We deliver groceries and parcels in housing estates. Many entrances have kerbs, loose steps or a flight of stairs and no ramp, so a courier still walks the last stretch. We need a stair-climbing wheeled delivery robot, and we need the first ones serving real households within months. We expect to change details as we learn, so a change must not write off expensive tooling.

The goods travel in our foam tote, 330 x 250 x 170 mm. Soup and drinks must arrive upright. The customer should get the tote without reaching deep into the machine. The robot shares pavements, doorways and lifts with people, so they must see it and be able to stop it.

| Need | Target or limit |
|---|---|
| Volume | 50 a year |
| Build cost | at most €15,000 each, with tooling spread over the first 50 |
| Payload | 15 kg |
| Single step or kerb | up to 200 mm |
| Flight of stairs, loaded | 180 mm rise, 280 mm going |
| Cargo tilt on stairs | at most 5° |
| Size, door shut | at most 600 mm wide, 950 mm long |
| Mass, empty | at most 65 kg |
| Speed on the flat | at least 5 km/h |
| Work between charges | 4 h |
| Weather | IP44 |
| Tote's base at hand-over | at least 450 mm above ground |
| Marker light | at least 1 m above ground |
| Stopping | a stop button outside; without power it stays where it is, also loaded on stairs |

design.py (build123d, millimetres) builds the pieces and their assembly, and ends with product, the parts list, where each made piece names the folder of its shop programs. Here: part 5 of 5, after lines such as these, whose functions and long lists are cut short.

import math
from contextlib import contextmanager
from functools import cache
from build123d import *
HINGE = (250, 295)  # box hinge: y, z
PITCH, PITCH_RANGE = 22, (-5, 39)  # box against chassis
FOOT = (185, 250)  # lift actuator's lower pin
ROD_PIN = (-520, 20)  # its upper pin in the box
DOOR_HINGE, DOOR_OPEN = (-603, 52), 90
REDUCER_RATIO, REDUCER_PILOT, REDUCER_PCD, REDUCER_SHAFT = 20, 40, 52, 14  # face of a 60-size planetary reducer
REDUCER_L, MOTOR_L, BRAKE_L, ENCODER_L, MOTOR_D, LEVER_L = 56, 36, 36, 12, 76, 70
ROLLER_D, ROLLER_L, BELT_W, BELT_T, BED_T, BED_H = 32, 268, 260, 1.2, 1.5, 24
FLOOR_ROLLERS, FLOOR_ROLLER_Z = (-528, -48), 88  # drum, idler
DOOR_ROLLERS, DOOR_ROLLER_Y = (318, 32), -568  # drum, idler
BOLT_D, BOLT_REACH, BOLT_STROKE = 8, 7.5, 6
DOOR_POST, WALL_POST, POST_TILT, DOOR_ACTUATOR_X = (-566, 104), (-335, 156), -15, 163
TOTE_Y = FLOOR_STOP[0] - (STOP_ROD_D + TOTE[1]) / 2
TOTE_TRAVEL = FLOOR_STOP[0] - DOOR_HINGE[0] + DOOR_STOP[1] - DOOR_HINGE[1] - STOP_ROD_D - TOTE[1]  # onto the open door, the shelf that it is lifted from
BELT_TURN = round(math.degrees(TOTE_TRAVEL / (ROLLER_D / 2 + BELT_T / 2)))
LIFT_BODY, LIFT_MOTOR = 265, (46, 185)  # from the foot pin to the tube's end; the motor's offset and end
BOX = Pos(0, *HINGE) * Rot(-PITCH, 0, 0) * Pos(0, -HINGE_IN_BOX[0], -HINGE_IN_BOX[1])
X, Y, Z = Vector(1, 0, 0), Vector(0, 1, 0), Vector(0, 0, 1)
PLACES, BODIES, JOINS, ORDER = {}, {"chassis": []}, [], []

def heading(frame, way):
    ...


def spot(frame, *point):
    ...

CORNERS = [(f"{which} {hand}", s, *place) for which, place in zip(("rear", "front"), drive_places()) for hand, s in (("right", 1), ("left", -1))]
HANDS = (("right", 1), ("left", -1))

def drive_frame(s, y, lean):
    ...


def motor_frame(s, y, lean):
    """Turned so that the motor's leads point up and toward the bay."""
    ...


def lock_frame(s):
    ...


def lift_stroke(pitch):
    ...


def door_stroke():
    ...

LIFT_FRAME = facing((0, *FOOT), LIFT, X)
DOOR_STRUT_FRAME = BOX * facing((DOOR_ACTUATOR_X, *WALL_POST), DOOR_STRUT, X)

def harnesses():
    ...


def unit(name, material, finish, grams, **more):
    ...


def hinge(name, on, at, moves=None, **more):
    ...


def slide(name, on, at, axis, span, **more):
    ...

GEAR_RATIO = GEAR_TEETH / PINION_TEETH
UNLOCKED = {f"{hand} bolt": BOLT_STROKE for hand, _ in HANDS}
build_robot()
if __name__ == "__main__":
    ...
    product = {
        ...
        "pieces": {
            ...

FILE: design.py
            "Screw M8x20": {"bought": "ISO7380 M8x20", "finish": "stainless steel"},
            "Tie mount": unit("self-adhesive cable tie mount 19 x 19", "PA6", "black plastic", 0.8),
        },
        "bodies": BODIES,
        "joins": JOINS,
        "joints": [
            *[hinge(f"{name} wheel", "chassis", spot(drive_frame(s, y, lean), 0, 0, 0)) for name, s, y, lean, _ in CORNERS],
            *[hinge(f"{name} pinion", "chassis", spot(motor_frame(s, y, lean), 0, 0, -8)) for name, s, y, lean, _ in CORNERS],
            *[hinge(f"{name} rotor", "chassis", spot(motor_frame(s, y, lean), 0, 0, -REDUCER_L - MOTOR_L / 2)) for name, s, y, lean, _ in CORNERS],
            hinge("box pitch", "chassis", [0, *HINGE], "box", range=[limit - PITCH for limit in PITCH_RANGE]),
            hinge("lift case", "chassis", [0, *FOOT]),
            slide("lift rod", "lift case", spot(LIFT_FRAME, 0, 0, LIFT_BODY), heading(LIFT_FRAME, Z), [lift_stroke(limit) for limit in PITCH_RANGE]),
            hinge("door", "box", spot(BOX, 0, *DOOR_HINGE), axis=[1, 0, 0], range=[0, DOOR_OPEN], after=UNLOCKED),
            hinge("door case", "box", spot(DOOR_STRUT_FRAME, 0, 0, 0)),
            slide("door rod", "door case", spot(DOOR_STRUT_FRAME, 0, 0, 190), heading(DOOR_STRUT_FRAME, Z), [0, door_stroke()]),
            *[slide(f"{hand} bolt", "box", spot(lock_frame(s), 0, 0, 5), [s, 0, 0], [0, BOLT_STROKE]) for hand, s in HANDS],
            hinge("floor drum", "box", spot(BOX, 0, FLOOR_ROLLERS[0], FLOOR_ROLLER_Z), axis=[1, 0, 0]),
            hinge("floor idler", "box", spot(BOX, 0, FLOOR_ROLLERS[1], FLOOR_ROLLER_Z), axis=[1, 0, 0]),
            hinge("door drum", "door", spot(BOX, 0, DOOR_ROLLER_Y, DOOR_ROLLERS[0]), axis=[1, 0, 0]),
            hinge("door idler", "door", spot(BOX, 0, DOOR_ROLLER_Y, DOOR_ROLLERS[1]), axis=[1, 0, 0]),
            slide("tote", "box", spot(BOX, 0, TOTE_Y, FLOOR_ROLLER_Z + ROLLER_D / 2 + BELT_T), heading(BOX, -Y), [0, TOTE_TRAVEL], loose=True, after=UNLOCKED | {"door": DOOR_OPEN}),
        ],
        "loops": [
            {"between": ["lift rod", "box"], "at": spot(BOX, 0, *ROD_PIN), "axis": [1, 0, 0]},
            {"between": ["door rod", "door"], "at": spot(BOX, DOOR_ACTUATOR_X, *DOOR_POST), "axis": [1, 0, 0]},
        ],
        "stops": [
            {"joint": "door", "at": DOOR_OPEN, "between": ["Stop sleeve-1", "Wall right-1"]},
            {"joint": "door", "at": 0, "between": ["Door skin-1", "Door gasket-1"]},
            *[{"joint": "tote", "at": at, "between": ["Tote-1", f"Stop rod-{k}"]} for k, at in enumerate((0, TOTE_TRAVEL), 1)],
            *[{"joint": bolt, "at": at, "between": [f"Lock bolt-{k}", f"Door lock-{k}"]} for k, bolt in enumerate(UNLOCKED, 1) for at in (0, BOLT_STROKE)],
        ],
        "couples": [
            *[{"follows": f"{name} pinion", "drive": f"{name} wheel", "ratio": -GEAR_RATIO, "between": [f"Pinion-{k}", f"Axle gear-{k}"]} for k, (name, *_) in enumerate(CORNERS, 1)],
            *[{"follows": f"{name} rotor", "drive": f"{name} pinion", "ratio": REDUCER_RATIO, "between": [f"Motor rotor-{k}", f"Reducer output-{k}"], "unit": True} for k, (name, *_) in enumerate(CORNERS, 1)],
            {"follows": "floor idler", "drive": "floor drum", "between": ["Idler tube-1", "Drum motor shell-1"], "belt": "Floor belt-1"},
            {"follows": "door idler", "drive": "door drum", "between": ["Idler tube-2", "Drum motor shell-2"], "belt": "Door belt-1"},
        ],
        "drives": [
            *[{"joint": f"{name} wheel", "by": [f"Motor stator-{k}", f"Motor rotor-{k}"], "rated": 17, "peak": 40, "speed": 620, "brake": True} for k, (name, *_) in enumerate(CORNERS, 1)],
            {"joint": "box pitch", "by": ["Lift actuator case-1", "Lift actuator rod-1"], "rated": 170, "peak": 195, "speed": 18, "brake": True},  # on its shortest lever, 68; the peak is at the bridge's limit
            {"joint": "door", "by": ["Door actuator case-1", "Door actuator rod-1"], "rated": 12.5, "peak": 14, "speed": 23, "brake": True},  # on its shortest lever, 42; the brake is its self-locking screw
            {"joint": "floor drum", "by": ["Drum motor core-1", "Drum motor shell-1"], "rated": 1.2, "peak": 2.4, "speed": 360},
            {"joint": "door drum", "by": ["Drum motor core-2", "Drum motor shell-2"], "rated": 1.2, "peak": 2.4, "speed": 360},
            *[{"joint": bolt, "by": [f"Door lock-{k}", f"Lock bolt-{k}"], "rated": 8, "peak": 8, "speed": 100} for k, bolt in enumerate(UNLOCKED, 1)],
        ],
        "rolls": {"along": [0, 1, 0], "wheels": [[f"{name} wheel", f"Tyre-{k}"] for k, (name, *_) in enumerate(CORNERS, 1)]},
        "tools": [{"on": "Floor bed-1", "at": spot(BOX, 0, TOTE_Y, FLOOR_ROLLER_Z + ROLLER_D / 2), "payload_kg": 15}],
        "carries": [{"on": ["Floor bed-1"], "newtons": 150}],
        "order": ORDER,
        "harnesses": harnesses(),
        "show": [
            {"move": {"box pitch": -PITCH}, "seconds": 1.2},
            {"light": True, "seconds": 0.3},
            {"move": {"roll": 700}, "seconds": 1.6},
            {"move": UNLOCKED, "seconds": 0.2},
            {"move": {"door": DOOR_OPEN}, "seconds": 1.3},
            {"move": {"tote": TOTE_TRAVEL, "floor drum": BELT_TURN, "door drum": BELT_TURN}, "seconds": 1.8},
        ],
        "spec": {"grams": 60000, "volts": 48, "ip": 44, "run_hours": 4},
    }
